Our people push trolleys of plastic granulate between halls by hand, across an asphalt yard and over ramps, in all weathers. I want a low, driverless tugger robot that backs up to one trolley, couples it by itself, tows it over and lets go. We'd build about 60 a year.

A full trolley weighs 200 kg, and the ramps are 10% with sharp edges at the foot and crest. It should do 1.6 m/s on the straight and level, 1 m/s in bends and on ramps, and 0.3 m/s in reverse. Some corners put the trolley 60 degrees out of line with the robot. Design the coupling for a pull or push of 1.5 kN. Keep the robot under 850 mm wide, 500 mm high, 2 m long with its hitch, and 150 kg, with 70 mm clear under the body. It needs IP54, a supply in the 48 V class, and four hours of mostly level running per charge. People walk the same routes, so work to ISO 3691-4. If it dies on the way, one person must be able to free the trolley and push the robot aside.

The trolleys stay as they are: 616 mm wide, front wheels fixed, rear wheels swivelling. A 24 mm tow pin hangs under the front beam, 45 mm ahead of the front wheels' axle. The beam's underside is 175 mm over the road. The pin ends in a coned head, 50 mm across, whose cone starts 84 mm over the road. Two flat pads face forward, 192.5 mm behind the pin and 104 mm to each side. They're 50 mm wide and run from 75 to 215 mm over the road.

## Design

**What the ramp asks of the tyres**

The trolley is 200 kg. I budget 120 kg for the robot, but it could grow to 135, so I size the drive for a train of 335 kg. On 10% that is 335 × 9.81 × 0.1 = 330 N, and rolling at 2.5% adds about 80 N. So the tyres must give 410 N.

A light robot runs out of grip before it runs out of torque. With a single steered drive wheel that carried half of the robot, 660 N, the ramp would need a friction of 0.62. Wet asphalt gives about 0.5. Two driven wheels near the heavy end do better: I estimate 870 N on them, so the need falls to 0.47. They also steer by their difference in speed, with no steering gear. The drive axle goes at the rear, close to the hitch, and two 200 mm swivel castors pivot 690 mm ahead of it.

Four wheels on a stiff frame would lift a drive tyre on a twisted ramp foot. I hang the castors on a cross beam that rocks 5 degrees each way, which gives each castor 17 mm up or down. Rubber buffers end the swing.

With 330 mm tyres, 410 N is 34 N m a wheel. A 500 W motor at 3,000 rpm gives 1.59 N m; through 32:1 at 0.89 that is 45 N m, and 1.62 m/s. The spring brakes hold 1.2 × 32 = 38 N m a wheel, or 465 N at the road, against the ramp's 330 N.

An inline motor won't fit. Motor, brake and encoder take 155 mm, and only 171 mm lies between the side plate and the middle, which leaves 16 mm for gears. So I buy right-angle gearmotors with a hollow shaft, and point the motors forward. Each wheel has its own 25 mm C45 shaft in a 6205 and a 6005 bearing, in a turned aluminium housing, so the wheel's load stays off the gearbox. At the 90 N m peak, the 21 mm left under a keyseat sees about 50 MPa. The key presses on the aluminium hub with 7,200 N over 3 × 37 mm, or 65 MPa.

**A trolley that won't follow its own pin**

The obvious hitch is a hook that lets the trolley pivot on its pin. But the fixed wheels stand only 45 mm behind that pin, so they hardly pull the trolley into line, and on a cross slope its tail would wander downhill. I use the two pads instead. Rubber buffers 104 mm each side of the pin bear on them, so the trolley turns with the coupler. The only yaw joint is then on the robot, 415 mm ahead of the fixed wheels.

The arm swings 75 degrees each way on a 20 mm pin. There it meets a rubber buffer, and at 78 degrees a solid aluminium stop. If the drives twist the robot against the stop at peak torque, it takes 2 × 90 / 0.165 × 0.265 / 0.1 = 2,900 N. A 30 mm spacer sets the bracket back so that the jaws clear the tyres, by about 20 mm at the solid stop. A sideways pull of 1.5 kN, 100 mm from the 6 mm rear wall, puts 1.9 kN on a pair of M10 bolts 80 mm apart.

For ramp edges the coupler pitches 25 degrees. It is 50 mm high in the pin's 91 mm of free length, so it can also slide about 20 mm up or down. The pin stands between two round bars and can tilt there. Only the lower jaw's 26 mm notch holds it sideways; the upper notch is 42 mm, so the trolley can roll about 9 degrees.

One bar is the latch bolt, which takes the pull; the other takes the push. Both are 20 mm stainless and slide together in polymer bushes. With 1.5 kN at the middle of a 50 mm span, the bolt sees 24 MPa. A 500 N actuator with a self-locking screw moves them 50 mm, so a power cut leaves the latch shut. The jaws' funnel catches a pin 54 mm off centre. A torsion spring brings the empty arm back to the middle, and a preloaded spring cartridge holds the coupler level. One sensor sees the pin and another the shut bolt; the robot tows only when the bolt is seen.

**Frame, packs and covers**

At 60 a year I want no moulding tools. The frame is a tub of laser-cut, bent and welded S235, 2 to 6 mm thick, powder coated. The hitch is the same steel, zinc plated. Blocks between the jaws are sawn and drilled aluminium bar; pins and bars are turned. The deck is 2 mm aluminium on foam. The hood is printed in PA12, because the antennas stand under it.

One large pack in the tub would push the electronics up into the height limit. Two 25.6 V, 40 Ah packs go in side boxes between tyres and castors, and slide out sideways from blind-mate sockets. They hold 2.05 kWh. Level running takes 80 N × 1.6 m/s / 0.7 = 183 W, plus about 100 W for electrics, so 80% of the charge lasts between five and six hours.

The electronics stand in two storeys on rubber mounts. A filter fan is rated at 110 m³/h, which carries off 370 W at about 10 K over the outside air. The air leaves through a well that is open only below. Motor controller, safety controller, contactors and computer are bought; one board of our own switches brakes, lamps, fan and latch.

**Seeing people**

A safety scanner looks ahead 150 mm over the road. The quick stop brakes with 36 N m a wheel, or 436 N, which is 1.3 m/s² and 0.98 m from full speed, plus reaction. On a wet road I expect about 1.25 m, so the longest field reaches 1.4 m. Down a ramp from 1 m/s, 436 + 80 − 330 = 186 N give 0.9 m plus reaction, but a wet road may pass less, as braking downhill lightens the drive axle. That must be worked out before release, and the wet ramp speed lowered to suit. Two rubber edges back it up. A second scanner on the rear wall watches the coupler and the gaps behind the tyres.

The edges are narrower than the robot, and even the lower one hangs about 90 mm over the road, so toes pass under it. The rear has none. A foot in a wheel's track also lies below the scan plane, so both scanners look for the leg beside the track. The tyres reach 329 mm from the middle, and a 320 mm shoe with its toes there has its heel at 649 mm. Fields that reached 450 mm to each side would miss that leg; these reach 700 mm. That costs room: passages need 1.73 m clear, with ISO 3691-4's 0.5 m on each side of the robot, and parked trolleys 0.45 m between them. Both are to be measured along the routes.

**Putting it together and getting it home**

The frame is welded and coated first. Shafts go into their housings on the bench and bolt on from outside; the gearmotors come down through the top and push onto them. Then come wheels, rocker, hitch, electronics stack, sensors, packs and deck. The coupler's leads loop over the yaw axis and unplug at the rear service panel. On that panel a T-handle opens both brakes by cable, for as long as it is held out. If it could be locked there, the coupled train would run off down a ramp with 330 − 80 = 250 N. So it has no lock, and the brakes' springs draw it back when it is let go; that leaves one hand to push. At the latch, a plunger frees the bars from the actuator, and a ball handle draws them.

**Against the brief**

- 200 kg on 10%: torque met, 34 of 45 N m. Wet grip is to be tested; 0.47 of 0.5 is thin (10 kg of ballast over the drive axle would make it 0.44), and ice isn't covered. Ice gives about 0.1, or 87 N against the ramp's 330 N, so the robot stays indoors when the yard may freeze. A frost sensor in the asphalt of the coldest ramp reports to its computer by radio: at 3 °C or below, or with no report, no trip starts until someone has salted the route clear and confirmed it for the shift. Pushing by hand is no way round it: shoes on ice hold about 80 N, and a full trolley takes 245 N up the ramp. So all weathers isn't met, and the buyer has yet to agree to the salting.
- Speeds: 1.6 m/s is to be tested, as the gearing gives 1.62 and a tyre squashed under load rolls a little slower; then the motors must turn faster. The lower two are limits that the safety controller watches. At a ramp's foot the scanner sees the road and allows only 0.8 m/s: a miss, still to be put to the buyer.
- Size: met, at 732 of 850 mm wide over the lamps, 421 of 500 mm high and 1,772 of 2,000 mm long.
- Mass: met on estimate, at 120 to 135 of 150 kg; to be weighed.
- Clearance: met, 82 mm under the drain plugs for 70.
- Corners: met, 75 degrees for 60.
- Coupling by itself: to be tested; the cameras must bring the pin within the funnel's 54 mm.
- Ramp edges: to be tested with a full trolley at full yaw.
- 1.5 kN: bolt and bracket bolts have ample margin, at 24 of some 200 MPa and 1.9 of some 24 kN; the welded arm and bracket must be worked out, also for the stop's 2,900 N, and need a proof pull.
- IP54 and four hours: to be tested.
- 48 V class: met, 51.2 V.
- Recovery by one person: both releases are there; the effort, with one hand on the brake handle, is to be tested.
- ISO 3691-4: missed at the sides, and otherwise to be assessed. For some 0.6 m beside each battery box neither scanner sees a leg, so toes pushed in under the box, ahead of the drive tyre, aren't sensed. A longer edge won't do, as toes pass under it, and the side sonars aren't safety sensors. A safe sensor for each side has to be chosen and placed, and it must also keep the robot from setting off.

The safe side sensors aren't in the model that follows, and they hold up its release. The frost sensor must be in the asphalt before the first winter.

design.py (build123d, millimetres) builds the pieces and their assembly, and ends with product, the parts list, where each made piece names the folder of its shop programs. Part 1 of 4:

FILE: design.py
"""Outdoor tugger: two driven wheels, two castors on a rocker, and a hitch that latches a trolley by itself."""

from math import cos, hypot, radians, sin, tan

from build123d import *


X, Y, Z = Vector(1, 0, 0), Vector(0, 1, 0), Vector(0, 0, 1)
ADD, CUT = Mode.ADD, Mode.SUBTRACT
SIDES = (-1, 1)  # left, right; the robot drives along +Y
CLEAR = {3: 3.4, 4: 4.5, 5: 5.5, 6: 6.6, 8: 9, 10: 11}  # clearance holes, ISO 273
LEAD_IN, COUNTERBORE = 0.8, 11  # the counterbore takes an M6 cap screw


def grid(a, b, centre=(0, 0)):
    """The corners of a rectangle, a and b from its centre."""
    return [(centre[0] + i * a, centre[1] + j * b) for i in SIDES for j in SIDES]


def circle(diameter, count, start=0):
    return [(diameter / 2 * cos(radians(start + k * 360 / count)), diameter / 2 * sin(radians(start + k * 360 / count))) for k in range(count)]


def both(points):
    """Points on the right side, and their mirror images before them."""
    return [(side * x, y) for side in SIDES for x, y in points]


# Wheels
TYRE_D, TYRE_W, RIM_D, HALF_TRACK = 330, 127, 152, 265
AXLE_Z = TYRE_D / 2
TREAD_W, TREAD_SEAM = 88, (2.5, 5)  # a groove parts the tread from each shoulder
WHEEL_HOLES = circle(100, 3, 60)  # three M8 on a circle of 100

# Welded frame
BODY, SIDE_T, TUB_T, WALL_T, TOP_T = 175, 4, 3, 6, 5
INNER = BODY - SIDE_T
FLOOR_Z, NOSE_Z, TOP_Z = 90, 288, 339
REAR_Y, BULKHEAD_Y, FRONT_Y = -155, 530, 845
SLOPE_Z, SLOPE, WALL_R = 228, 40, 8
SLOPE_TOP_Y = REAR_Y + (TOP_Z - SLOPE_Z) / tan(radians(SLOPE))
TOP_FACE = TOP_Z + TOP_T
TOP_HALF, TOP_REAR_Y, FENDER_X, FENDER_Y = 195, -28, (178, 285), (-160, 40, 150)
OPENING = [(50, 0), (50, 228), (168, 228), (168, 820)]
VENTS = [(-100, 240), (-110, 140)]
WING_W, WING_H, WING_T, WING_LENGTH = 100, 50, 3, 90
WING_Y, WING_Z = FRONT_Y - WING_W / 2, TOP_Z - WING_H / 2
WING_GLANDS, WING_DRAIN = [(WING_Y + side * 15, 305) for side in SIDES], (20, 0)  # for the stop button and the lamp
GASKET_T, GASKET_GAP, GASKET_SPACER = 3, 2, 10  # foam, squeezed by a third, down to a ring round each screw
DRAIN, FLOOR_DRAINS = 6, [(-110, -125), (110, 215)]
FAN_Z, EXHAUST_Z, FILTER_SIZE, FILTER_WAY, FILTER_HOLES = 175, 155, 130, 112, grid(52.5, 52.5)  # for fans of 120
FAN_DEPTH, EXHAUST_DEPTH = 40, 20
WELL_HALF, WELL_Y, WELL_TOP, WELL_LID_GAP = 74, -86, 221, 0.5  # the exhaust filter stands upright in a well that is open only below

# Battery bays
BAY_Y, BAY_LENGTH, BAY_DEPTH, BAY_HEIGHT, BAY_T, BAY_TOP_T = 375, 300, 137, 192, 2, 5
BAY_FACE = FLOOR_Z + BAY_HEIGHT + BAY_TOP_T
BAR_W, BAR_T, DOOR_T = 18, 5, 3
BAR_Y = BAY_LENGTH / 2 - BAY_T - BAR_W / 2
DOOR_SCREW_Z = (62, 178)
HANDLE_SIZE, HANDLE_SLOT, HANDLE_Z, HANDLE_PITCH, HANDLE_SEAT = (260, 40, 20), (180, 20), 22, 226, 13
HANDLE_R, HANDLE_EDGE = 7, 1
HANDLE_RELIEF, FINGER_WAY, FINGER_Z, FINGER_DEPTH = (190, 12), (170, 50), 33, 30  # 45 of finger room behind the handle's bars
CARRY_X, CARRY_WELL, CARRY_BAR = 85, (70, 120, 45), (18, 10)  # the grip in the pack's top
BATTERY_SIZE, BATTERY_PLUG_Z, DOCK_D, DOCK_BORE, DOCK_REACH = (132, 256, 183), 82, 40, 32, 12
LONG_STRIP, SHORT_STRIP, STRIP_T, STRIP_END = (30, 200), (20, 110), 4, 14
LONG_STRIP_AT, SHORT_STRIP_AT = (295, 350), (228, 345)
FENDER_STRIPS = [(250, -25), (212, 10)]
WEDGE_AT, WEDGE_SIZE, WEDGE_LUGS = (295, 500), (76, 76, 58), [(-50, -14), (-50, 14)]
WEDGE_EYE_Z, WEDGE_LUG_T = 26, 10

# Deck and hood
DECK_T = 2
DECK_Z = TOP_FACE + GASKET_GAP
DECK_FACE = DECK_Z + DECK_T
DECK_OUTLINE = [(76, -24), (76, 205), (193, 205), (193, 843)]
RAIL_X, RAIL_Y, RAIL_LENGTH, RAIL_SIZE, RAIL_PITCH = 182, 510, 420, 20, 190
RAIL_CORE, RAIL_SEAT_D, RAIL_EDGE = 4, 9, 0.5  # the screws' heads bear on the profile's core, below its face
RAIL_HOLES = both([(RAIL_X, RAIL_Y + k * RAIL_PITCH) for k in (-1, 0, 1)])
DECK_HOLES = both([(63, -12), (63, 150), (RAIL_X, 217), (RAIL_X, 733), (155, 832), (52, 832)])
HOOD_Y, HOOD_HALF, HOOD_HEIGHT, HOOD_WALL, HOOD_R = 625, 170, 73, 3, 8
HOOD_LENGTH, HOOD_NOSE_HALF, HOOD_RAKE = 150, 130, 25
HOOD_SLOT, HOOD_SLOT_Z, HOOD_SLOT_DEPTH = (130, 5), (48, 60), 1.5
POD_W, POD_LENGTH, POD_RAKE = 90, 345, 55
POD_X = HOOD_HALF - POD_W / 2
POD_BOSSES, HOOD_BOSSES = grid(37, 127, (0, -142)), both([(150, 8), (105, 132)])
BOSS_D, BOSS_HEIGHT = 12, 18
REAR_PANE, FRONT_PANE, PANE_T, PANE_SUNK, PANE_LAP = (70, 62), (150, 44), 2, 1.5, 5
CONSOLE_LENGTH, CONSOLE_HEIGHTS, GRIP_Y, GRIP_PITCH, GRIP_Z = 335, (8, 38), -140, 120, 28
LID_AT, LID_SIZE, LID_WINDOW, LID_PITCH, LID_T = (130, 105), (70, 180), (46, 126), 156, 5
TRAY_Z, TRAY_X, TRAY_LENGTH, TRAY_T = 260, 105, 120, 4  # the fuses stand under the lids
PANEL_UP, PANEL_SIZE, PANEL_WINDOW, PANEL_T = 92, (330, 140), (290, 102), 4
PANEL_HOLES = grid(52, 60) + grid(155, 60)
ISOLATOR_AT, SOCKET_AT = (-29, 18), (29, 18)
FLAT_SEAL, FLAT_SEAL_GAP = (32, 46, 2), 1.6  # under the isolator and the socket
PANEL_PLUGS = {key: (28 * k, -30) for k, key in enumerate(("coupler", "angle", "latch", "rear scanner", "rear sonar"), -1)}
PLUG_HEIGHT, BUTTON_HOLE, BUTTON_DEPTH = 42, 22.5, 28
RELEASE_AT, REAR_STOP_AT, RESET_AT = (-88, 16), (122, 10), (-62, -28)  # the release's T-bar turns all round, 10 clear of the isolator's
STOP_X, LAMP_LENGTH, LAMP_SCREW_X, LENS_PITCH = 230, 88, -10, 60
LAMP_SLOT, LAMP_SLOT_AT, LAMP_SLOT_DEPTH = (50, 8), (44, 4), 1.5
LAMP_HOLES = [(LAMP_SCREW_X, side * 30) for side in SIDES]
SONAR_AT, SONAR_SIZE, SONAR_PITCH = (260, -145), (50, 30, 50), 32

# Wheel drive; heights run outward from the robot's middle plane
PILOT_D, HOUSING_D, FLANGE_D, FLANGE_T, HOUSING_Z = 60, 76, 150, 10, (169, 236)
FLANGE_HOLES, CAP_HOLES, CAP_THREAD = grid(57, 30), circle(65, 4, 45), 10
INNER_BEARING, OUTER_BEARING = (47, 12, 177), (52, 15, 218)  # 6005 and 6205: outside, width, place
BEARING_FLOAT, HOUSING_THROAT = 0.3, 43
SHAFT_D, COLLAR_D, SHAFT_PLAY, SHAFT_PRESS = 25, 31, 0.04, 0.01
SLEEVE_D, SLEEVE_LENGTH, SEAL_D, SEAL_W, CAP_T, CAP_BORE = 32, 17, 47, 7, 9, 44
GEAR_RATIO, GEARBOX_SIZE, GEARBOX_Z, QUILL_D = 32, 100, (70, 152), 40  # the gearmotor's hollow shaft sits on the wheel shaft
MOTOR_Z, QUILL_Z = sum(GEARBOX_Z) / 2, (GEARBOX_Z[0] - 3, INNER_BEARING[2] - SLEEVE_LENGTH)
MOTOR_SIZE, MOTOR_START, MOTOR_LENGTH, BRAKE_LENGTH, ENCODER_LENGTH, ENCODER_D = 80, 85, 100, 34, 21, 66
TORQUE_ARM, TORQUE_THREAD = 125, 18
BRAKE_D, LEVER_REACH, LEVER_SWING, RELEASE_STROKE = 76, 70, 9, 11  # the brakes' hand release
HUB_Z = OUTER_BEARING[2] + OUTER_BEARING[1] + SLEEVE_LENGTH
HUB_LENGTH, HUB_NOSE_D, HUB_FLANGE_D, HUB_FLANGE_T, RIM_T, HUB_CAP_HEIGHT = 60, 50, 120, 14, 4, 22
SHAFT_Z = (QUILL_Z[0] + 1, HUB_Z + HUB_LENGTH - 1)
HUB_KEY = (8, 7, 4, 45)  # DIN 6885: width, height, depth in the shaft, length
GEAR_KEY_Z, HUB_KEY_Z = 125, HUB_Z + HUB_LENGTH / 2
WASHER_D, WASHER_T = 28, 4

# Rocker and castors
CASTOR_X, CASTOR_Y, CASTOR_D, CASTOR_HEIGHT, CASTOR_TRAIL, CASTOR_HOLES = 200, 690, 200, 235, 50, grid(52.5, 40)
CHANNEL_T, CHANNEL_R, FORK_W, EYE_W = 5, 5, 130, 116  # rocker and hitch share their pins, bushes and widths
ROCKER_Z, ROCKER_HALF, ROCKER_SWING = 259, 270, 5
ROCKER_CREST, ROCKER_RELIEF = 3, (35, 15)  # the flanges' ends are cut back from the lamps, so that the hanger is the solid stop behind the buffers
PIN_D, PIN_PLAY, PIN_HEAD, PIN_FLOAT = 20, 0.06, (30, 5), 0.3
BUSH_D, BUSH_LENGTH, BUSH_FLANGE = 23, 7, 1.5
BUFFER_D, BUFFER_LENGTH, BUFFER_STUD = 25, 30, 10
ROCKER_BUFFER_X = round((NOSE_Z - CHANNEL_T - BUFFER_LENGTH - ROCKER_Z + (ROCKER_Z - CASTOR_HEIGHT - CHANNEL_T) / cos(radians(ROCKER_SWING))) / tan(radians(ROCKER_SWING)) - BUFFER_D / 2)

# Hitch
YAW_Y, YAW_SWING, BRACKET_T, BRACKET_R, BRACKET_Z, BRACKET_HALF = -255, 75, 6, 8, (105, 215), 62
BRACKET_HOLES = grid(40, 17, (0, 160))
SPACER_SIZE = (120, 30, 80)  # sets the hitch back from the tyres
SPACER_Y = REAR_Y - SPACER_SIZE[1]
CAP_HEIGHT, CAP_SCREW_X, ANGLE_SCREW_Y = 55, 46, 24
ANGLE_SENSOR_HEIGHT, ANGLE_LEAD_Y, ANGLE_LEAD_RISE, ANGLE_LEAD_WAY = 22, 8, 40, 8  # the sensor's lead leaves the cap forward
ARM_Z, ARM_FLANGE, ARM_NOSE_R, ARM_HUB_D, ARM_FLOOR_Z, CLIP_ARM = (102, 200), (70, 222), 35, 45, 160, 185
ARM_HUB_Z = (BRACKET_Z[0] + BRACKET_T + BUSH_FLANGE, BRACKET_Z[1] - BRACKET_T - BUSH_FLANGE - 0.5)
PITCH_ARM, PITCH_Z, PITCH_SWING, PITCH_STOP_R = 195, 130, 25, 27
PITCH_Y = YAW_Y - PITCH_ARM
CROSS_PIN_D, CROSS_PIN_Z = 6, 180

# At the end of its swing the arm meets a buffer, and 3 degrees on it lies flat on the solid stop round that buffer.
# The drives' peak torque puts 2900 N on the stop, and the jaws stay 19 clear of the tyre
YAW_LIMIT, YAW_STOP_ARM, YAW_STOP_Z, YAW_STOP_D, YAW_STOP_WELL = 78, 100, 160, 45, 30
YAW_STOP_MITRE, YAW_STOP_PITCH, YAW_STOP_THREAD = 90 - YAW_LIMIT, 28, 12
YAW_STOP_LENGTH = round((REAR_Y - YAW_Y + YAW_STOP_ARM * cos(radians(YAW_LIMIT))) / sin(radians(YAW_LIMIT)) - FORK_W / 2, 1)
YAW_STOP_X = round(YAW_STOP_ARM * sin(radians(YAW_LIMIT)) + (FORK_W / 2 + YAW_STOP_LENGTH) * cos(radians(YAW_LIMIT)), 1)
YAW_STOP_DEPTH = round(BUFFER_LENGTH - (YAW_STOP_ARM - BUFFER_D / 2) * tan(radians(YAW_LIMIT - YAW_SWING)), 1)
YAW_STOP_HOLES = both([(YAW_STOP_X, YAW_STOP_Z + side * YAW_STOP_PITCH / 2) for side in SIDES])

# The crossed legs of a torsion spring straddle a post on the bracket and one on the arm. They bring the empty arm back from either side,
# with 3 N m at the middle and 7.5 at the stops, against 1.5 of friction; 9 N at the jaws turn it aside
YAW_WIRE, YAW_COIL_D, YAW_COILS, YAW_COIL_PITCH, YAW_LEG, YAW_PRELOAD = 4.5, 54, 6, 5.5, 72, 47
POST_D, POST_HEAD, POST_THREAD, POST_WAY = 10, (16, 7), 13, 18  # shoulder screws ISO 7379
FIXED_POST, ARM_POST = (40, 40), (64, 50)  # radius, length
LUG_TIP, THRUST_WASHER = (10, -48), (30.2, 62, BUSH_FLANGE)

# Coupler, about the pitch axis. The trolley's pin stands between two round bars, where it can tilt by 20 degrees
# and slide 20 up or down, so that the train passes a sharp break of 15% in the road. Only the lower jaw's notch holds the pin sideways:
# it leans 9 degrees either way in the wide upper one, and that break asks 8.2 at full yaw
JAW_T, JAW_GAP, JAW_HALF, JAW_SHOULDER, JAW_END, FUNNEL_W, THROAT_END = 5, 40, 128, (-46, -75), -345, 53, -226  # the funnel's flanks stand at 24 degrees
JAW_NECK, KNOB_ROOM = 55, (38, -40)
TOW_PIN_Y, TOW_PIN_D, TOW_PIN_HEAD, TOW_PIN_END, NOTCH_RELIEF = -175, 24, (50, 4), 72, 10
LOWER_NOTCH_W, UPPER_NOTCH_W = 26, 42
PITCH_BLOCK_Y, PITCH_BLOCK_HOLES = (-25, 35), both([(30, -17), (30, 20)])
BOLT_D, BOLT_PLAY, BOLT_NOSE, STROKE, BAR_PITCH = 20, 0.12, (10, 10), 50, 47  # the nose draws home a pin that stands up to 8 short
BOLT_X, STOP_BAR_X = (-35, 72), (-95, 72)
BOLT_Y = TOW_PIN_Y - (TOW_PIN_D + BOLT_D) / 2
STOP_BAR_Y = BOLT_Y + BAR_PITCH
GUIDE_FACE, GUIDE_BEVEL, GUIDE_SIZE, GUIDE_PITCH, GUIDE_BUSH = 17, 9, (33, 100), 84, 30
GUIDE_X, GUIDE_Y = GUIDE_FACE + GUIDE_SIZE[0] / 2, BOLT_Y + BAR_PITCH / 2
GUIDE_BACK = GUIDE_FACE + GUIDE_SIZE[0]
GUIDE_HOLES = grid(GUIDE_X, GUIDE_PITCH / 2, (0, GUIDE_Y))
POST_AT, POST_SIZE, POST_SCREW_Y = (104, -340), (40, 50), (27, 42)
# The buffers' soft tips hold the pin against the bolt with 100 N, and with 240 on a trolley that is 2 tight; the actuator draws 295 or more.
# One that is 2 loose still touches them. A full bin in a bend puts 750 N on one buffer, and squeezes it by 11
TOW_BUFFER_D, TOW_BUFFER_TIP, TOW_BUFFER_STUD, TOW_PRELOAD = 40, 22, 13, 2.5
POST_HOLES = both([(POST_AT[0], POST_AT[1] + y) for y in POST_SCREW_Y])
JAW_HOLES, LOCK_WASHER_T = PITCH_BLOCK_HOLES + GUIDE_HOLES + POST_HOLES, 2.5
ACTUATOR_X, ACTUATOR_Y, ACTUATOR_LEAD, ROD_D = -82, -107, (-12, -70), 16
ACTUATOR_HOLES = [(ACTUATOR_X, -114), (ACTUATOR_X, -68)]
YOKE_T, YOKE_Y, YOKE_Z = 20, (BOLT_Y - 16, ACTUATOR_Y + 25), (-16, 19)
YOKE_X, YOKE_H = BOLT_X[1] - YOKE_T / 2, YOKE_Z[1] - YOKE_Z[0]
LATCH_HANDLE_Y, LATCH_STEM, LATCH_BALL, LATCH_STUD, LATCH_THREAD = -92, (10, 45), 32, 8, 9.5  # a hand draws the bolt with 55 N, or 95 when it is dry
INDEX_D, INDEX_PIN, INDEX_THREAD = 10, 5, 14  # M10 x 1
GUARD_WALL, GUARD_GAP, GUARD_START, GUARD_SLOT = 3, 2, 5, 11
YOKE_SLOT, YOKE_SLOT_X = (STROKE + GUARD_SLOT + 4, GUARD_SLOT), YOKE_X + STROKE / 2
GUARD_HOLES = [(62, YOKE_Y[0] - 10), (118, YOKE_Y[0] - 10), (28, YOKE_Y[1] + 1)]
PROXIMITY_D, PROXIMITY_LENGTH, PROXIMITY_LEAD = 12, 50, (-112, -100)  # M12 x 1
PRESENCE_AT, BOLT_SENSOR_AT = (-TOW_PIN_D / 2 - 4, TOW_PIN_Y, -10), (BOLT_X[0] - 1, BOLT_Y, 0)  # the sensors' faces

# The pitch spring is caught between its seat and its cup with 270 N. That is 19 N m against the coupler's 14,
# so the empty coupler rests level on the cup, and gives way both up and down
SPRING_Y, SPRING_D, SPRING_WIRE, SPRING_COILS, SPRING_FREE = 72, 55, 5, 4, 98
SEAT_D, SEAT_HEIGHT, SEAT_FLOOR, SEAT_BORE, SEAT_HOLES = 44, 37, 8, 16, both([(16, 0)])
CUP_LIFT, CUP_FLANGE, CUP_SPIGOT, CUP_ROD_D, CUP_WASHER, CUP_TRAVEL = 8, 2, 5, 10, (5.3, 15, 1.2), 33
CUP_Z, SEAT_Z = PITCH_Z - JAW_GAP / 2 + CUP_LIFT, ARM_Z[1] - CHANNEL_T
CUP_HEIGHT = SEAT_Z - SEAT_HEIGHT + SEAT_FLOOR - CUP_Z
SPRING_LENGTH = SEAT_Z - CUP_Z - 2 * CUP_FLANGE
SETTING_LENGTH = 25

# Electrics: place, size and screws of each unit
STACK_Y, STACK_SIZE, STACK_T, MOUNT_HEIGHT, PILLAR_HEIGHT = 380, (320, 270), 3, 20, 95
MOUNT_D, MOUNT_THREAD, PILLAR_STUD = 25, 6, 8
STACK_HOLES = grid(147, 122, (0, STACK_Y))
POWER_Z = FLOOR_Z + TUB_T + MOUNT_HEIGHT + STACK_T
SHELF_Z = POWER_Z + PILLAR_HEIGHT + STACK_T
UNITS = {
    "Motor controller": ([(0, 320, POWER_Z)], (140, 140, 32), grid(60, 60)),
    "Converter 24 V": ([(110, 325, POWER_Z)], (60, 110, 28), [(0, -45), (0, 45)]),
    "Converter 12 V": ([(-110, 325, POWER_Z)], (60, 110, 28), [(0, -45), (0, 45)]),
    "Contactor": ([(-48, 465, POWER_Z), (48, 465, POWER_Z)], (52, 46, 46), [(-18, 0), (18, 0)]),
    "Charge relay": ([(-110, 450, POWER_Z)], (50, 70, 36), [(0, -28), (0, 28)]),
    "Brake chopper": ([(110, 445, POWER_Z)], (50, 84, 24), [(0, -34), (0, 34)]),
    "Brake resistor": ([(0, 120, FLOOR_Z + TUB_T)], (60, 200, 30), grid(20, 90)),
    "Fuse holder": ([(-LID_AT[0], LID_AT[1], TRAY_Z)], (36, 110, 24), [(0, -48), (0, 48)]),
    "Distribution block": ([(*LID_AT, TRAY_Z)], (44, 110, 24), [(0, -48), (0, 48)]),
    "Computer": ([(-78, 320, SHELF_Z)], (124, 116, 46), grid(50, 46)),
    "Router": ([(-78, 455, SHELF_Z)], (90, 76, 26), [(-35, 0), (35, 0)]),
    "Safety relay": ([(70, 468, SHELF_Z)], (114, 84, 45), [(-45, 0), (45, 0)]),
    "Rear camera": ([(side * POD_X, 345, DECK_FACE) for side in SIDES], (32, 30, 52), [(-9, 0), (9, 0)]),
    "Depth camera": ([(0, 736, DECK_FACE)], (124, 26, 46), [(-47.5, 0), (47.5, 0)]),
    "Antenna": ([(-70, 675, DECK_FACE)], (60, 60, 22), [(-18, 0), (18, 0)]),
    "Radio antenna": ([(70, 675, DECK_FACE)], (60, 60, 22), [(-18, 0), (18, 0)]),
    "Sounder": ([(-110, 575, NOSE_Z + TUB_T)], (50, 50, 20), [(-18, 0), (18, 0)]),
}
BOARD_AT, BOARD_SIZE, BOARD_T, BOARD_R, STANDOFF = (72, 345), (140, 150), 1.6, 3, 8
BOARD_HOLES = [(64 * i, 69 * j) for i in (-1, 0, 1) for j in (-1, 0, 1) if i or j]
BOARD_Z, SOCKET_HEIGHT = SHELF_Z + STANDOFF, 9
BOARD_PLUGS = {  # the middle of each socket
    "relay": (-42, -64), "left brake": (-18, -64), "latch": (18, -64), "right brake": (42, -64),
    "supply": (-60, -46), "computer": (-60, -20), "fan": (-60, 14), "sounder": (-60, 34),
    "coupler": (60, -34), "rear sonar": (60, 20), "right sonar": (60, 46),
    "left sonar": (-42, 64), "left lamp": (-18, 64), "angle": (18, 64), "right lamp": (42, 64),
}
SHELF_WAYS = [(-100, 398), (-40, 398), (143, 438), (-8, 470)]
SHELF_WAY_D, DECK_WAY_D, JAW_WAY_D = 26, 20, 12
DECK_WAYS = both([(POD_X, 385)]) + [(0, 695), (-20, 675), (20, 675)]

# Guards. The front scanner looks along a plane 150 over the road, and so finds a person lying there (ISO 3691-4).
# The rear one looks down over the hitch's cap and leads, into the gaps behind both tyres and past the coupler
SCAN_Z, SCANNER_Y, SCANNER_SIZE, SCANNER_EYE, SCANNER_HOLES = 150, FRONT_Y, (106, 102, 42), 38, grid(36, 10, (0, 21))
SCANNER_Z, SCANNER_BACK = SCAN_Z + SCANNER_EYE / 2, SCANNER_Y - SCANNER_SIZE[1] / 2
CAGE_T, CAGE_HALF, CAGE_PIN_WAY = 4, 58, 34
BEAM_SIZE, BEAM_WALL, BEAM_Y, BEAM_Z = 30, 3, 850, 107
NOSE_WAYS = [(-25, 806), (25, 806), (35, 772)]
BUMPER_LENGTH, BUMPER_DEPTH, BUMPER_RAIL, BUMPER_Z, BUMPER_SCREWS = 500, 72, 12, 316, (-125, -45, 45, 125)
FOOT_EDGE_LENGTH, FOOT_EDGE_SCREWS = 400, (-160, -80, 80, 160)  # the edges back up the scanner, whose field covers the wheels' tracks
REAR_SCANNER_X, REAR_SCANNER_TILT = 143, 8
STAND_W, STAND_Z, STAND_LEG, STAND_HOLES = 90, (186, 214), 74, [(-18, 196), (18, 196)]

# The trolley that it tows
TROLLEY_HALF, TROLLEY_Y, TROLLEY_Z = 308, (-1330, -605), (175, 235)
BIN_HALF, BIN_Y, BIN_Z, BIN_T = 283, (-1280, -630), (472, 1280), 1.5
HOOP_HALF, HOOP_TOP, HOOP_R, HOOP_D = 244, 1040, 150, 25
TROLLEY_WHEEL_D, TROLLEY_WHEEL_X, TROLLEY_FRONT_Y, TROLLEY_SWIVEL_Y, TROLLEY_TRAIL = 125, 228, -670, -1280, 40
CORNER_BOX = (150, 90)  # rear, front
GLASS_X, GLASS_SPANS, GLASS_RIVETS = -226, [(530, 829), (924, 1232)], 5
PAD_W, PAD_LOW, LIP_W, LIP_RISE = 50, 75, 260, (30, 20)


# Features that the pieces are built from

def block(x, y, z, mode=ADD):
    """A box between two values on each axis."""
    with Locations([(sum(x) / 2, sum(y) / 2, sum(z) / 2)]):
        Box(abs(x[1] - x[0]), abs(y[1] - y[0]), abs(z[1] - z[0]), mode=mode)


def span(size, centre=0):
    return centre - size / 2, centre + size / 2


def rods(starts, along, d, length, mode=ADD):
    """Cylinders that run from each start along a direction."""
    with Locations([Plane(Vector(start), z_dir=along) for start in starts]):
        Cylinder(d / 2, length, align=(Align.CENTER, Align.CENTER, Align.MIN), mode=mode)


def holes(points, d, z, depth):
    """Holes from height z, upward, or downward if the depth is negative."""
    rods([(*p, z) for p in points], Z if depth > 0 else -Z, d, abs(depth), CUT)


def outline(points, radius=0, plane=Plane.XY):
    """A polygon with round corners; a third number gives a corner its own radius."""
    area = sum(a[0] * b[1] - a[1] * b[0] for a, b in zip(points, points[1:] + points[:1]))
    points = points if area > 0 else points[::-1]
    with BuildSketch(plane) as sketch:
        Polygon(*[p[:2] for p in points], align=None)
        for p in points:
            if r := (p[2] if len(p) > 2 else radius):
                fillet(sketch.vertices().sort_by_distance((p[0], p[1], 0))[0], r)
    return sketch.sketch


def mirrored(half):
    """The right half of an outline, closed by its mirror image."""
    return half + [(-p[0], *p[1:]) for p in half[::-1]]


def plate(size, radius, centre=(0, 0), plane=Plane.XY):
    with BuildSketch(plane) as sketch:
        with Locations(centre):
            RectangleRounded(*size, radius)
    return sketch.sketch


def folded(line, t, r, plane):
    """The section of a bent sheet: its outer line turns to the left at each bend, and r is the inner radius."""
    points = [Vector(p) for p in line]
    inward = [Z.cross((b - a).normalized()) for a, b in zip(points, points[1:])]
    mitres = [inward[0], *((m + n) / (1 + m.dot(n)) for m, n in zip(inward, inward[1:])), inward[-1]]
    bends = [0 < k < len(points) - 1 for k in range(len(points))]
    outer = [(p.X, p.Y, (r + t) * bend) for p, bend in zip(points, bends)]
    inner = [((p + m * t).X, (p + m * t).Y, r * bend) for p, m, bend in zip(points, mitres, bends)]
    return outline(outer + inner[::-1], plane=plane)


def turned(points, mode=ADD):
    """Revolves a profile of (radius, height) about Z."""
    revolve(outline(points, plane=Plane.XZ), Axis.Z, mode=mode)


def ring(bore, outside, z0, z1, edge=0):
    a, b = bore / 2, outside / 2
    if edge:
        turned([(a + edge, z0), (b - edge, z0), (b, z0 + edge), (b, z1 - edge), (b - edge, z1), (a + edge, z1), (a, z1 - edge), (a, z0 + edge)])
    else:
        turned([(a, z0), (b, z0), (b, z1), (a, z1)])


def hexagon(flats, z, height, mode=ADD):
    with BuildSketch(Plane.XY.offset(z)) as sketch:
        RegularPolygon(flats / 2, 6, major_radius=False)
    extrude(sketch.sketch, height, mode=mode)


def slot(length, width, plane, angle=0):
    with BuildSketch(plane) as sketch:
        SlotOverall(length, width, rotation=angle)
    return sketch.sketch


def keyseat(key, shaft_d, z):
    width, _, depth, length = key
    extrude(slot(length, width, Plane((shaft_d / 2 - depth, 0, z), x_dir=Z, z_dir=X)), depth + 1, mode=CUT)


def keyway_top(key, bore):
    return bore / 2 + key[1] - key[2] + 0.3


def at(x=0, y=0, z=0, way=Z, x_dir=None):
    """A place whose Z points the given way."""
    return Plane((x, y, z), x_dir=x_dir, z_dir=way).location


def spots(points, z, way=Z):
    return [at(x, y, z, way) for x, y in points]


def unit_holes(z):
    """The screws of all units that stand at height z."""
    return [(x + u, y + v) for places, _, screws in UNITS.values() for x, y, level in places if level == z for u, v in screws]


def strip_holes(size, centre=(0, 0)):
    return [(centre[0], centre[1] + side * (size[1] / 2 - STRIP_END)) for side in SIDES]


def shifted(points, centre):
    return [(centre[0] + x, centre[1] + y) for x, y in points]


# Frames of reference

AXLES = [at(0, 0, AXLE_Z, side * X, Y) for side in SIDES]
BRAKES = [Pos(side * MOTOR_Z, MOTOR_START + MOTOR_LENGTH + BRAKE_LENGTH / 2, AXLE_Z) for side in SIDES]
BAYS = [at(side * BODY, BAY_Y, FLOOR_Z, Z, side * X) for side in SIDES]
WINGS = [at(side * BODY, WING_Y, WING_Z, Z, side * X) for side in SIDES]
WEDGES = [at(side * WEDGE_AT[0], WEDGE_AT[1], BAY_FACE, Z, side * X) for side in SIDES]
PODS = [Pos(side * POD_X, HOOD_Y, DECK_FACE) for side in SIDES]
HOOD = Pos(0, HOOD_Y, DECK_FACE)
SLOPE_WAY = Vector(0, -sin(radians(SLOPE)), cos(radians(SLOPE)))
PANEL_SEAT = at(0, REAR_Y + PANEL_UP * cos(radians(SLOPE)), SLOPE_Z + PANEL_UP * sin(radians(SLOPE)), SLOPE_WAY, X)
PANEL = PANEL_SEAT * Pos(0, 0, GASKET_GAP)
CASTORS = [Pos(side * CASTOR_X, CASTOR_Y, CASTOR_HEIGHT) for side in SIDES]
YAW, PITCH = Pos(0, YAW_Y, 0), Pos(0, PITCH_Y, PITCH_Z)
YAW_STOPS = [at(side * YAW_STOP_X, REAR_Y, YAW_STOP_Z, -Y.rotate(Axis.Z, -side * YAW_STOP_MITRE), side * X.rotate(Axis.Z, -side * YAW_STOP_MITRE)) for side in SIDES]
ANGLE_LEAD = at(0, ANGLE_LEAD_Y, ANGLE_SENSOR_HEIGHT, Y.rotate(Axis.X, ANGLE_LEAD_RISE), X)  # on the bracket's upper lug
PIVOTS = [at(0, CASTOR_Y, ROCKER_Z, Y), at(0, PITCH_Y, PITCH_Z, X)]
REAR_WINDOW = Plane((0, -POD_LENGTH + POD_RAKE / 2, HOOD_HEIGHT / 2), x_dir=X, z_dir=(0, -HOOD_HEIGHT, POD_RAKE))
FRONT_WINDOW = Plane((0, HOOD_LENGTH - HOOD_RAKE * 0.45, HOOD_HEIGHT * 0.45), x_dir=X, z_dir=(0, HOOD_HEIGHT, HOOD_RAKE))
BAY_STRIP_HOLES = strip_holes(LONG_STRIP, LONG_STRIP_AT) + strip_holes(SHORT_STRIP, SHORT_STRIP_AT)
FENDER_STRIP_HOLES = [p for centre in both(FENDER_STRIPS) for p in strip_holes(SHORT_STRIP, centre)]
LID_HOLES = [(0, -LID_PITCH / 2), (0, LID_PITCH / 2)]
SONAR_HOLES = [(SONAR_AT[0] + side * SONAR_PITCH / 2, SONAR_AT[1]) for side in SIDES]
HOOD_HOLES = [p for side in SIDES for p in shifted(POD_BOSSES, (side * POD_X, HOOD_Y))] + shifted(HOOD_BOSSES, (0, HOOD_Y))
GRIP_HOLES = both([(GRIP_PITCH / 2, HOOD_Y + GRIP_Y)])
WEDGE_GLAND = (WEDGE_AT[1], BAY_FACE + WEDGE_EYE_Z)
STAND_WAY = Vector(0, -sin(radians(REAR_SCANNER_TILT)), cos(radians(REAR_SCANNER_TILT)))
STAND_FACE = at(0, REAR_Y, STAND_Z[1], -STAND_WAY, X) * Pos(0, CAGE_T, -STAND_LEG)
SCANNERS = [Pos(0, SCANNER_BACK, SCANNER_Z), Pos(REAR_SCANNER_X, 0, 0) * STAND_FACE]
COVER_HOLES = DECK_HOLES + RAIL_HOLES


# Frame

def make_side_plate():
    """X runs forward and Y upward."""
    corner = 2 * TUB_T
    with BuildPart() as part:
        extrude(outline([(REAR_Y, FLOOR_Z), (BULKHEAD_Y, FLOOR_Z, corner), (BULKHEAD_Y, NOSE_Z, 20), (FRONT_Y, NOSE_Z, corner), (FRONT_Y, TOP_Z),
                         (SLOPE_TOP_Y, TOP_Z), (REAR_Y, SLOPE_Z, WALL_R + WALL_T)]), SIDE_T)
        holes([(0, AXLE_Z)], PILOT_D + 0.3, 0, SIDE_T)
        holes(shifted(FLANGE_HOLES, (0, AXLE_Z)), CLEAR[8], 0, SIDE_T)
        holes([(TORQUE_ARM, AXLE_Z)], CLEAR[10], 0, SIDE_T)
        holes([(BAY_Y, FLOOR_Z + BATTERY_PLUG_Z)], DOCK_D + 0.5, 0, SIDE_T)
        holes([*VENTS, WEDGE_GLAND, *WING_GLANDS], 12, 0, SIDE_T)  # M12 x 1.5
    return part.part


def make_floor():
    with BuildPart() as part:
        extrude(folded([(REAR_Y + WALL_T, FLOOR_Z), (BULKHEAD_Y, FLOOR_Z), (BULKHEAD_Y, NOSE_Z)], TUB_T, TUB_T, Plane.YZ), INNER, both=True)
        holes(STACK_HOLES, CLEAR[6], FLOOR_Z, TUB_T)
        holes(unit_holes(FLOOR_Z + TUB_T), CLEAR[4], FLOOR_Z, TUB_T)
        extrude(outline(mirrored([(WELL_HALF - TUB_T, REAR_Y), (WELL_HALF - TUB_T, WELL_Y - TUB_T, TUB_T)]), plane=Plane.XY.offset(FLOOR_Z)), TUB_T, mode=CUT)  # the well's mouth
        holes(FLOOR_DRAINS, 12, FLOOR_Z, TUB_T)  # M12 x 1.5
        rods([(0, BULKHEAD_Y, FAN_Z)], -Y, FILTER_WAY, TUB_T, CUT)
        rods([(x, BULKHEAD_Y, FAN_Z + z) for x, z in FILTER_HOLES], -Y, CLEAR[4], TUB_T, CUT)
    return part.part


def make_rear_wall():
    with BuildPart() as part:
        extrude(folded([(SLOPE_TOP_Y, TOP_Z), (REAR_Y, SLOPE_Z), (REAR_Y, FLOOR_Z)], WALL_T, WALL_R, Plane.YZ), INNER, both=True)
        extrude(plate(PANEL_WINDOW, 8, plane=Plane(PANEL_SEAT)), -WALL_T, mode=CUT)
        rods([(PANEL_SEAT * Pos(p)).position for p in PANEL_HOLES], -SLOPE_WAY, 5, WALL_T, CUT)
        rods([(x, REAR_Y, z) for x, z in BRACKET_HOLES], Y, CLEAR[10], WALL_T, CUT)
        rods([(x, REAR_Y, z) for x, z in YAW_STOP_HOLES], Y, CLEAR[6], WALL_T, CUT)
        rods([(REAR_SCANNER_X + x, REAR_Y, z) for x, z in STAND_HOLES], Y, 6, WALL_T, CUT)
    return part.part


def make_exhaust_well():
    """Stands over the floor's notch. The air leaves by the filter's louvres, toward the rear wall, and then down"""
    half, wall, low = WELL_HALF, REAR_Y + WALL_T, FLOOR_Z + TUB_T
    with BuildPart() as part:
        extrude(folded([(half, wall), (half, WELL_Y), (-half, WELL_Y), (-half, wall)], TUB_T, TUB_T, Plane.XY.offset(low)), WELL_TOP - low)
        rods([(0, WELL_Y, EXHAUST_Z)], -Y, FILTER_WAY, TUB_T, CUT)
        rods([(x, WELL_Y, EXHAUST_Z + z) for x, z in FILTER_HOLES], -Y, CLEAR[4], TUB_T, CUT)
    return part.part


def make_well_lid():
    """Its rear edge is welded into the rear wall's bend"""
    with BuildPart() as part:
        extrude(outline(mirrored([(WELL_HALF, REAR_Y + WALL_T + WELL_LID_GAP), (WELL_HALF, WELL_Y, 2 * TUB_T)])), TUB_T)
    return part.part


def make_nose_pan():
    with BuildPart() as part:
        extrude(folded([(BULKHEAD_Y - TUB_T, NOSE_Z), (FRONT_Y, NOSE_Z), (FRONT_Y, TOP_Z)], TUB_T, TUB_T, Plane.YZ), INNER, both=True)
        holes(NOSE_WAYS, DECK_WAY_D, NOSE_Z, TUB_T)
        holes(unit_holes(NOSE_Z + TUB_T), CLEAR[4], NOSE_Z, TUB_T)
        holes([UNITS["Sounder"][0][0][:2]], 18, NOSE_Z, TUB_T)
        holes(both([(ROCKER_BUFFER_X, CASTOR_Y)]), 9, NOSE_Z, TUB_T)
        rods([(x, FRONT_Y, BUMPER_Z) for x in (*BUMPER_SCREWS, 85)], -Y, CLEAR[5], TUB_T, CUT)
    return part.part


def make_top_plate():
    """The seat of the deck, with a fender over each tyre."""
    (inner, outer), (rear, knee, root) = FENDER_X, FENDER_Y
    with BuildPart() as part:
        extrude(outline(mirrored([(inner, TOP_REAR_Y), (inner, rear), (outer, rear), (outer, knee, 30), (TOP_HALF, root, 30), (TOP_HALF, FRONT_Y)]), 6), TOP_T)
        extrude(outline(mirrored(OPENING), 8), TOP_T, mode=CUT)
        for centre in both([LID_AT]):
            extrude(plate(LID_WINDOW, 8, centre), TOP_T, mode=CUT)
            holes(shifted(LID_HOLES, centre), 5, 0, TOP_T)
        holes(COVER_HOLES + FENDER_STRIP_HOLES, 5, 0, TOP_T)
        holes(SONAR_HOLES, CLEAR[5], 0, TOP_T)
    return part.part


def make_wing():
    with BuildPart() as part:
        extrude(plate((WING_W, WING_H), 2 * WING_T, plane=Plane.YZ), WING_LENGTH)
        extrude(plate((WING_W - 2 * WING_T, WING_H - 2 * WING_T), WING_T, plane=Plane.YZ), WING_LENGTH, mode=CUT)
        holes([(STOP_X - BODY, 0)], BUTTON_HOLE, WING_H / 2, -WING_T)  # 22 mm panel button
        holes(shifted(LAMP_HOLES, (WING_LENGTH, 0)), CLEAR[4], -WING_H / 2, WING_T)
        holes([WING_DRAIN], DRAIN, -WING_H / 2, WING_T)
    return part.part


def make_bay_sleeve():
    half = BAY_LENGTH / 2
    with BuildPart() as part:
        extrude(folded([(-half, BAY_HEIGHT), (-half, 0), (half, 0), (half, BAY_HEIGHT)], BAY_T, BAY_T, Plane.YZ), BAY_DEPTH)
        holes([(15, side * BAR_Y) for side in SIDES], DRAIN, 0, BAY_T)
    return part.part


def make_bay_top():
    with BuildPart() as part:
        block((0, BAY_DEPTH), span(BAY_LENGTH), span(BAY_TOP_T))
        holes(shifted(BAY_STRIP_HOLES + shifted(WEDGE_LUGS, WEDGE_AT), (-BODY, -BAY_Y)), 5, -BAY_TOP_T / 2, BAY_TOP_T)
    return part.part


def make_bay_bar():
    with BuildPart() as part:
        block((-BAR_T, 0), span(BAR_W), (3 * BAY_T, BAY_HEIGHT))
        rods([(0, 0, z) for z in DOOR_SCREW_Z], -X, 5, BAR_T, CUT)
    return part.part


def make_rocker_hanger():
    half, top = FORK_W / 2, NOSE_Z - ROCKER_Z
    with BuildPart() as part:
        extrude(folded([(half, -40), (half, top), (-half, top), (-half, -40)], CHANNEL_T, CHANNEL_R, Plane.YZ), INNER, both=True)
        extrude(outline(mirrored([(30, -22, 20), (90, -2, 20), (INNER, -2), (INNER, top)]), plane=Plane.XZ), half, both=True, mode=Mode.INTERSECT)
        rods([(0, -half, 0)], Y, PIN_D, FORK_W, CUT)
        holes(both([(ROCKER_BUFFER_X, 0)]), 6, top, -CHANNEL_T)
    return part.part


def make_scanner_cage():
    """Hangs from the nose pan and carries the scanner and the foot beam. Its flanges are cut back from the scanner's view"""
    back, low, top, front = SCANNER_BACK - CAGE_T, BEAM_Z - BEAM_SIZE / 2, BEAM_Z + BEAM_SIZE / 2, BEAM_Y + BEAM_SIZE
    cheek, neck = SCANNER_Z + SCANNER_SIZE[2], SCANNER_Y - 19
    with BuildPart() as part:
        extrude(folded([(-CAGE_HALF, front), (-CAGE_HALF, back), (CAGE_HALF, back), (CAGE_HALF, front)], CAGE_T, CAGE_T, Plane.XY.offset(low)), NOSE_Z - low)
        extrude(outline([(back, low), (BEAM_Y, low), (BEAM_Y, top), (neck, top + 8, 8), (neck, SCANNER_Z, 8), (front, SCANNER_Z + 8, 8), (front, cheek + 4, 8),
                         (FRONT_Y - 2 * TUB_T, NOSE_Z), (back, NOSE_Z)], plane=Plane.YZ), CAGE_HALF, both=True, mode=Mode.INTERSECT)
        rods([(x, back, SCANNER_Z + z) for x, z in SCANNER_HOLES], Y, CLEAR[5], CAGE_T, CUT)
        rods([(0, back, ROCKER_Z)], Y, CAGE_PIN_WAY, CAGE_T, CUT)
        rods([(NOSE_WAYS[2][0], back, BEAM_Z)], Y, JAW_WAY_D, CAGE_T, CUT)
    return part.part


def make_foot_beam():
    """Carries the lower safety edge ahead of the castors"""
    inside = BEAM_SIZE - 2 * BEAM_WALL
    with BuildPart() as part:
        extrude(plate((BEAM_SIZE, BEAM_SIZE), BEAM_WALL + 1, plane=Plane.YZ), FOOT_EDGE_LENGTH / 2, both=True)
        extrude(plate((inside, inside), 1, plane=Plane.YZ), FOOT_EDGE_LENGTH / 2, both=True, mode=CUT)
        rods([(x, -BEAM_SIZE / 2, 0) for x in FOOT_EDGE_SCREWS], Y, CLEAR[5], BEAM_SIZE, CUT)
        rods([(NOSE_WAYS[2][0], -BEAM_SIZE / 2, 0)], Y, JAW_WAY_D, BEAM_SIZE, CUT)
    return part.part


def make_fuse_tray():
    with BuildPart() as part:
        extrude(outline([(TRAY_X, -TRAY_LENGTH / 2, 6), (INNER, -TRAY_LENGTH / 2), (INNER, TRAY_LENGTH / 2), (TRAY_X, TRAY_LENGTH / 2, 6)]), -TRAY_T)
        holes(shifted(UNITS["Fuse holder"][2], (LID_AT[0], 0)), 4, 0, -TRAY_T)
    return part.part


# Covers and fittings

def make_scanner_stand():
    """Holds the rear scanner upright, with its eye above the hitch"""
    (low, knee), half, foot = STAND_Z, STAND_W / 2, BODY - REAR_SCANNER_X
    tip = Vector(0, REAR_Y, knee) + STAND_WAY * STAND_LEG
    with BuildPart() as part:
        extrude(folded([(REAR_Y, low), (REAR_Y, knee), (tip.Y, tip.Z)], CAGE_T, CAGE_T, Plane.YZ), half, both=True)
        for side in SIDES:
            extrude(outline([(side * foot, -40), (side * half, -40), (side * half, 36), (side * foot, 16)], plane=Plane((0, REAR_Y, knee), x_dir=X, z_dir=X.cross(STAND_WAY))), 20, both=True, mode=CUT)
        rods([(x, REAR_Y, z) for x, z in STAND_HOLES], -Y, CLEAR[6], CAGE_T, CUT)
        rods([(STAND_FACE * Pos(x, 0, z)).position for x, z in SCANNER_HOLES], STAND_WAY.cross(X), CLEAR[5], CAGE_T, CUT)
    return part.part


def make_battery_door():
    with BuildPart() as part:
        height = BAY_HEIGHT + BAY_TOP_T
        extrude(plate((BAY_LENGTH, height), 4, (0, height / 2), Plane.YZ), DOOR_T)
        rods([(0, side * BAR_Y, z) for side in SIDES for z in DOOR_SCREW_Z], X, CLEAR[5], DOOR_T, CUT)
        rods([(0, side * HANDLE_PITCH / 2, HANDLE_Z) for side in SIDES], X, CLEAR[6], DOOR_T, CUT)
        extrude(plate(FINGER_WAY, 8, (0, FINGER_Z), Plane.YZ), DOOR_T, mode=CUT)
    return part.part


def make_battery_handle():
    length, width, height = HANDLE_SIZE
    with BuildPart() as part:
        extrude(plate((length, width), HANDLE_R), height)
        extrude(plate(HANDLE_SLOT, HANDLE_R), height, mode=CUT)
        chamfer(part.edges().group_by(Axis.Z)[-1], HANDLE_EDGE)
        block(span(HANDLE_RELIEF[0]), span(width), (0, HANDLE_RELIEF[1]), CUT)
        holes(both([(HANDLE_PITCH / 2, 0)]), CLEAR[6], 0, height)
        holes(both([(HANDLE_PITCH / 2, 0)]), COUNTERBORE, HANDLE_SEAT, height)
    return part.part


def strip(size):
    with BuildPart() as part:
        extrude(plate(size, 5), STRIP_T)
        holes(strip_holes(size), CLEAR[5], 0, STRIP_T)
    return part.part


def make_long_strip():
    return strip(LONG_STRIP)


def make_short_strip():
    return strip(SHORT_STRIP)


def make_deck():
    with BuildPart() as part:
        extrude(outline(mirrored(DECK_OUTLINE), 6), DECK_T)
        holes(COVER_HOLES, CLEAR[5], 0, DECK_T)
        holes(HOOD_HOLES + unit_holes(DECK_FACE), CLEAR[4], 0, DECK_T)
        holes(GRIP_HOLES, CLEAR[6], 0, DECK_T)
        holes(DECK_WAYS, DECK_WAY_D, 0, DECK_T)
    return part.part


def make_deck_gasket():
    with BuildPart() as part:
        extrude(outline(mirrored(DECK_OUTLINE), 6), GASKET_T)
        extrude(outline(mirrored(OPENING), 8), GASKET_T, mode=CUT)
        holes(COVER_HOLES, GASKET_SPACER, 0, GASKET_T)
    return part.part


def make_fuse_lid():
    with BuildPart() as part:
        extrude(plate(LID_SIZE, 8), LID_T)
        holes(LID_HOLES, CLEAR[5], 0, LID_T)
    return part.part


def make_lid_gasket():
    with BuildPart() as part:
        extrude(plate(LID_SIZE, 8), GASKET_T)
        extrude(plate(LID_WINDOW, 8), GASKET_T, mode=CUT)
        holes(LID_HOLES, GASKET_SPACER, 0, GASKET_T)
    return part.part

def make_service_panel():
    with BuildPart() as part:
        extrude(plate(PANEL_SIZE, 8), PANEL_T)
        holes(PANEL_HOLES, CLEAR[5], 0, PANEL_T)
        holes([ISOLATOR_AT, SOCKET_AT], 32.5, 0, PANEL_T)
        holes([REAR_STOP_AT, RESET_AT, RELEASE_AT], BUTTON_HOLE, 0, PANEL_T)
        holes(PANEL_PLUGS.values(), 12, 0, PANEL_T)  # M12 x 1.5
    return part.part


def make_panel_gasket():
    with BuildPart() as part:
        extrude(plate(PANEL_SIZE, 8), GASKET_T)
        extrude(plate(PANEL_WINDOW, 8), GASKET_T, mode=CUT)
        holes(PANEL_HOLES, GASKET_SPACER, 0, GASKET_T)
    return part.part


def rail_section():
    """Slotted profile 20 x 20 with four slots of 6 and broken edges, as (x, z) about its middle."""
    half, e = RAIL_SIZE / 2, RAIL_EDGE
    quarter = [(half, e - half), (half, -3 - e), (half - e, -3), (8, -3), (8, -5.5), (6.8, -5.5), (RAIL_CORE, -2.7), (RAIL_CORE, 2.7), (6.8, 5.5), (8, 5.5), (8, 3),
               (half - e, 3), (half, 3 + e), (half, half - e)]
    return [(x * c - z * s, x * s + z * c) for c, s in ((1, 0), (0, 1), (-1, 0), (0, -1)) for x, z in quarter]


def make_rail():
    with BuildPart() as part:
        extrude(outline(rail_section(), plane=Plane.XZ), RAIL_LENGTH / 2, both=True)
        holes([(0, k * RAIL_PITCH) for k in (-1, 0, 1)], CLEAR[5], -RAIL_SIZE / 2, RAIL_SIZE)
        holes([(0, k * RAIL_PITCH) for k in (-1, 0, 1)], RAIL_SEAT_D, RAIL_CORE, RAIL_SIZE)
    return part.part


def pod_body(inset):
    slant = inset * hypot(POD_RAKE, HOOD_HEIGHT) / HOOD_HEIGHT
    top = HOOD_HEIGHT - inset
    with BuildPart() as part:
        extrude(outline([(-inset, 0), (-inset, top), (-POD_LENGTH + slant + POD_RAKE * top / HOOD_HEIGHT, top), (-POD_LENGTH + slant, 0)], plane=Plane.YZ), POD_W / 2 - inset, both=True)
        fillet([e for e in part.edges() if e.center().Z > 1 and e.center().Y < -inset - 1], HOOD_R - inset)
    return part.part


def window(plane, size):
    """An opening with a rebate for its pane."""
    extrude(plate((size[0] + 0.6, size[1] + 0.6), 6.3, plane=plane), -PANE_SUNK, mode=CUT)
    extrude(plate((size[0] - 2 * PANE_LAP, size[1] - 2 * PANE_LAP), 3, plane=plane), -HOOD_WALL - 1, mode=CUT)


def bosses(points):
    """For self-tapping screws of 4.2, from under the deck."""
    rods([(*p, 0) for p in points], Z, BOSS_D, BOSS_HEIGHT)
    holes(points, 3.3, 0, 15)


def make_camera_pod():
    outer, room = pod_body(0), pod_body(HOOD_WALL)
    with BuildPart() as part:
        add(outer)
        add(room, mode=CUT)
        window(REAR_WINDOW, REAR_PANE)
        for x, y in POD_BOSSES:  # a gusset from each boss to its wall
            side, wall = x / abs(x), POD_W / 2 - 1
            extrude(outline([(x - side * 4, y + 4), (side * wall, y + 8 + wall - abs(x) - 1), (side * wall, y)]), BOSS_HEIGHT)
        bosses(POD_BOSSES)
    return part.part


def hood_body(inset):
    top, far = HOOD_HEIGHT - inset, HOOD_LENGTH - inset * hypot(HOOD_RAKE, HOOD_HEIGHT) / HOOD_HEIGHT
    with BuildPart() as part:
        extrude(outline(mirrored([(HOOD_HALF - inset, inset), (HOOD_HALF - inset, 20), (HOOD_NOSE_HALF - inset, HOOD_LENGTH + 5)])), top)
        extrude(outline([(0, 0), (far, 0), (far - HOOD_RAKE * top / HOOD_HEIGHT, top), (0, top)], plane=Plane.YZ), HOOD_HALF, both=True, mode=Mode.INTERSECT)
        fillet([e for e in part.edges() if e.center().Z > 1 and e.center().Y > inset + 1], HOOD_R - inset)
    return part.part


def make_hood():
    outer, room = hood_body(0), hood_body(HOOD_WALL)
    with BuildPart() as part:
        add(outer)
        add(room, mode=CUT)
        window(FRONT_WINDOW, FRONT_PANE)
        for z in HOOD_SLOT_Z:  # blind slots in the rear wall, between the pods
            extrude(slot(*HOOD_SLOT, Plane((0, 0, z), x_dir=X, z_dir=Y)), HOOD_SLOT_DEPTH, mode=CUT)
        for x, y in HOOD_BOSSES[1::2]:
            block(span(6, x), (y, HOOD_LENGTH - HOOD_WALL - 4), (0, 16))
        bosses(HOOD_BOSSES)
    return part.part


def make_console():
    half, (low, high), wall = HOOD_HALF - POD_W - 0.5, CONSOLE_HEIGHTS, HOOD_WALL
    seats = both([(GRIP_PITCH / 2, GRIP_Y)])
    with BuildPart() as part:
        extrude(outline([(-0.5, 0), (-0.5, high), (-CONSOLE_LENGTH, low, 5), (-CONSOLE_LENGTH, 0)], plane=Plane.YZ), half, both=True)
        extrude(outline([(-wall, 0), (-wall, high - wall), (wall - CONSOLE_LENGTH, low - wall + 0.3, 2), (wall - CONSOLE_LENGTH, 0)], plane=Plane.YZ), half - wall, both=True, mode=CUT)
        rods([(*p, 0) for p in seats], Z, 18, GRIP_Z)
        holes(seats, CLEAR[6], 0, GRIP_Z)
    return part.part


def pane(size):
    with BuildPart() as part:
        extrude(plate(size, 6), PANE_T)
    return part.part


def make_rear_pane():
    return pane(REAR_PANE)


def make_front_pane():
    return pane(FRONT_PANE)


def make_lamp_housing():
    """Plugs into the wing's open end, at X = 0."""
    plug = (WING_W - 2 * WING_T - 0.6, WING_H - 2 * WING_T - 0.6)
    end = Plane.YZ.offset(LAMP_LENGTH)
    with BuildPart() as part:
        loft([plate((WING_W + 6, WING_H + 8), 8, plane=Plane.YZ), plate((WING_W - 6, WING_H), 8, (0, 4), end)])
        extrude(plate(plug, 4, plane=Plane.YZ), 2 * LAMP_SCREW_X + 3)
        loft([plate((WING_W, WING_H + 2), 5, plane=Plane.YZ.offset(4)), plate((WING_W - 12, WING_H - 6), 5, (0, 3.5), end.offset(-10))], mode=CUT)
        extrude(plate((46, plug[1] - 8), 4, plane=Plane.YZ.offset(4)), 2 * LAMP_SCREW_X - 1, mode=CUT)
        holes(LAMP_HOLES, 3.3, -plug[1] / 2, 14)
        for side in SIDES:  # a slot along each flank
            x, z = LAMP_SLOT_AT
            flank = Plane((x, side * (WING_W / 2 + 3 - 6 * x / LAMP_LENGTH), z), x_dir=(LAMP_LENGTH, -side * 6, 0), z_dir=(6, side * LAMP_LENGTH, 0))
            extrude(slot(*LAMP_SLOT, flank), LAMP_SLOT_DEPTH, both=True, mode=CUT)
        rods([(LAMP_LENGTH, side * LENS_PITCH / 2, 4) for side in SIDES], -X, 3.3, 12, CUT)
        rods([(LAMP_LENGTH, 0, 4)], -X, 12, 12, CUT)
    return part.part


def wedge_body(inset):
    width, length, height = WEDGE_SIZE
    with BuildPart() as part:
        loft([plate((width - 2 * inset, length - 2 * inset), 8 - inset), plate((width - 10 - 2 * inset, length - 44 - 2 * inset), 8 - inset, (-5, 0), Plane.XY.offset(height - inset))])
    return part.part


def make_sensor_wedge():
    """Holds an ultrasonic sensor, bedded in sealant, that looks sideways, along +X."""
    width, length, _ = WEDGE_SIZE
    outer, room = wedge_body(0), wedge_body(HOOD_WALL)
    with BuildPart() as part:
        add(outer)
        extrude(plate((24, 44), 6, (WEDGE_LUGS[0][0] + 4, 0)), WEDGE_LUG_T)
        add(room, mode=CUT)
        extrude(plate((width - HOOD_WALL, length - HOOD_WALL), 6), HOOD_WALL)
        rods([(width / 2 - 14, 0, WEDGE_EYE_Z)], X, 30, 14)
        rods([(width / 2, 0, WEDGE_EYE_Z)], -X, 22.4, 16, CUT)
        rods([(-width / 2, 0, WEDGE_EYE_Z)], X, 8, 6, CUT)
        holes(WEDGE_LUGS, CLEAR[5], 0, WEDGE_LUG_T)
        holes([(width / 2 - 10, 0)], DRAIN, 0, HOOD_WALL)
    return part.part


STOP_COLLAR = {"foot": 66, "top": 54, "height": 45, "well": 46, "rim": 8, "floor": 2, "bore": BUTTON_HOLE, "drain": 4, "drain at": 4.5}


def make_stop_collar():
    c = STOP_COLLAR
    with BuildPart() as part:
        turned([(c["bore"] / 2, 0), (c["foot"] / 2, 0), (c["foot"] / 2, c["rim"]), (c["top"] / 2, c["height"]), (c["well"] / 2 + LEAD_IN, c["height"]),
                (c["well"] / 2, c["height"] - LEAD_IN), (c["well"] / 2, c["floor"]), (c["bore"] / 2, c["floor"])])
        rods([(c["foot"] / 2, 0, c["drain at"])], -X, c["drain"], (c["foot"] - c["well"]) / 2 + 2, CUT)  # drain
    return part.part


# Wheel drive. Hubs and gearboxes are keyed, and their end screws go in with thread locker

def housing_bore():
    """(radius, height) from the outer end inward. The inner bearing floats, a little short of its shoulder."""
    (small, _, small_z), (large, _, large_z) = INNER_BEARING, OUTER_BEARING
    top, e, shoulder = HOUSING_Z[1], LEAD_IN, small_z - BEARING_FLOAT
    return [(large / 2 + e, top), (large / 2, top - e), (large / 2, large_z), (small / 2 + 0.5, large_z), (small / 2, large_z - 0.5),
            (small / 2, shoulder), (HOUSING_THROAT / 2, shoulder), (HOUSING_THROAT / 2, HOUSING_Z[0])]


def make_bearing_housing():
    (low, top), e = HOUSING_Z, LEAD_IN
    with BuildPart() as part:
        turned([(PILOT_D / 2 - e, low), (PILOT_D / 2, low + e), (PILOT_D / 2, BODY), (FLANGE_D / 2, BODY), (FLANGE_D / 2, BODY + FLANGE_T - e), (FLANGE_D / 2 - e, BODY + FLANGE_T),
                (HOUSING_D / 2, BODY + FLANGE_T, 3), (HOUSING_D / 2, top - e), (HOUSING_D / 2 - e, top), *housing_bore()])
        holes(FLANGE_HOLES, CLEAR[8], BODY, FLANGE_T)
        holes(CAP_HOLES, 4, top, -CAP_THREAD)
    return part.part


CAP_SPIGOT = (OUTER_BEARING[0] - 0.1, HOUSING_Z[1] - OUTER_BEARING[2] - OUTER_BEARING[1])


def make_seal_cap():
    """Its spigot holds the outer bearing against the housing's shoulder."""
    (spigot, depth), e = CAP_SPIGOT, LEAD_IN
    with BuildPart() as part:
        turned([(CAP_BORE / 2, -depth), (spigot / 2 - 0.5, -depth), (spigot / 2, 0.5 - depth), (spigot / 2, 0), (HOUSING_D / 2, 0), (HOUSING_D / 2, CAP_T - e), (HOUSING_D / 2 - e, CAP_T),
                (SEAL_D / 2 + e, CAP_T), (SEAL_D / 2, CAP_T - e), (SEAL_D / 2, CAP_T - SEAL_W), (CAP_BORE / 2, CAP_T - SEAL_W)])
        holes(CAP_HOLES, CLEAR[4], 0, CAP_T)
    return part.part


def shaft_profile():
    """(radius, height) from the gearbox's end to the hub's."""
    (low, top), e = SHAFT_Z, LEAD_IN
    slip, seat, (_, w1, z1), (_, w2, z2) = (SHAFT_D - SHAFT_PLAY) / 2, (SHAFT_D + SHAFT_PRESS) / 2, INNER_BEARING, OUTER_BEARING
    return [(slip - e, low), (slip, low + e), (slip, z1 - 1), (seat, z1), (seat, z1 + w1), (COLLAR_D / 2, z1 + w1),
            (COLLAR_D / 2, z2), (seat, z2), (seat, z2 + w2), (slip, z2 + w2 + 1), (slip, top - e), (slip - e, top)]


END_THREAD = 18  # depth of the M8 in the ends of shafts and pins


def make_wheel_shaft():
    with BuildPart() as part:
        turned([(0, SHAFT_Z[0]), *shaft_profile(), (0, SHAFT_Z[1])])
        holes([(0, 0)], 8, SHAFT_Z[0], END_THREAD)
        holes([(0, 0)], 8, SHAFT_Z[1], -END_THREAD)
        keyseat(HUB_KEY, SHAFT_D, GEAR_KEY_Z)
        keyseat(HUB_KEY, SHAFT_D, HUB_KEY_Z)
    return part.part


def make_shaft_sleeve():
    with BuildPart() as part:
        ring(SHAFT_D, SLEEVE_D, 0, SLEEVE_LENGTH, 0.5)
    return part.part


def make_end_washer():
    with BuildPart() as part:
        ring(CLEAR[8], WASHER_D, 0, WASHER_T)
    return part.part
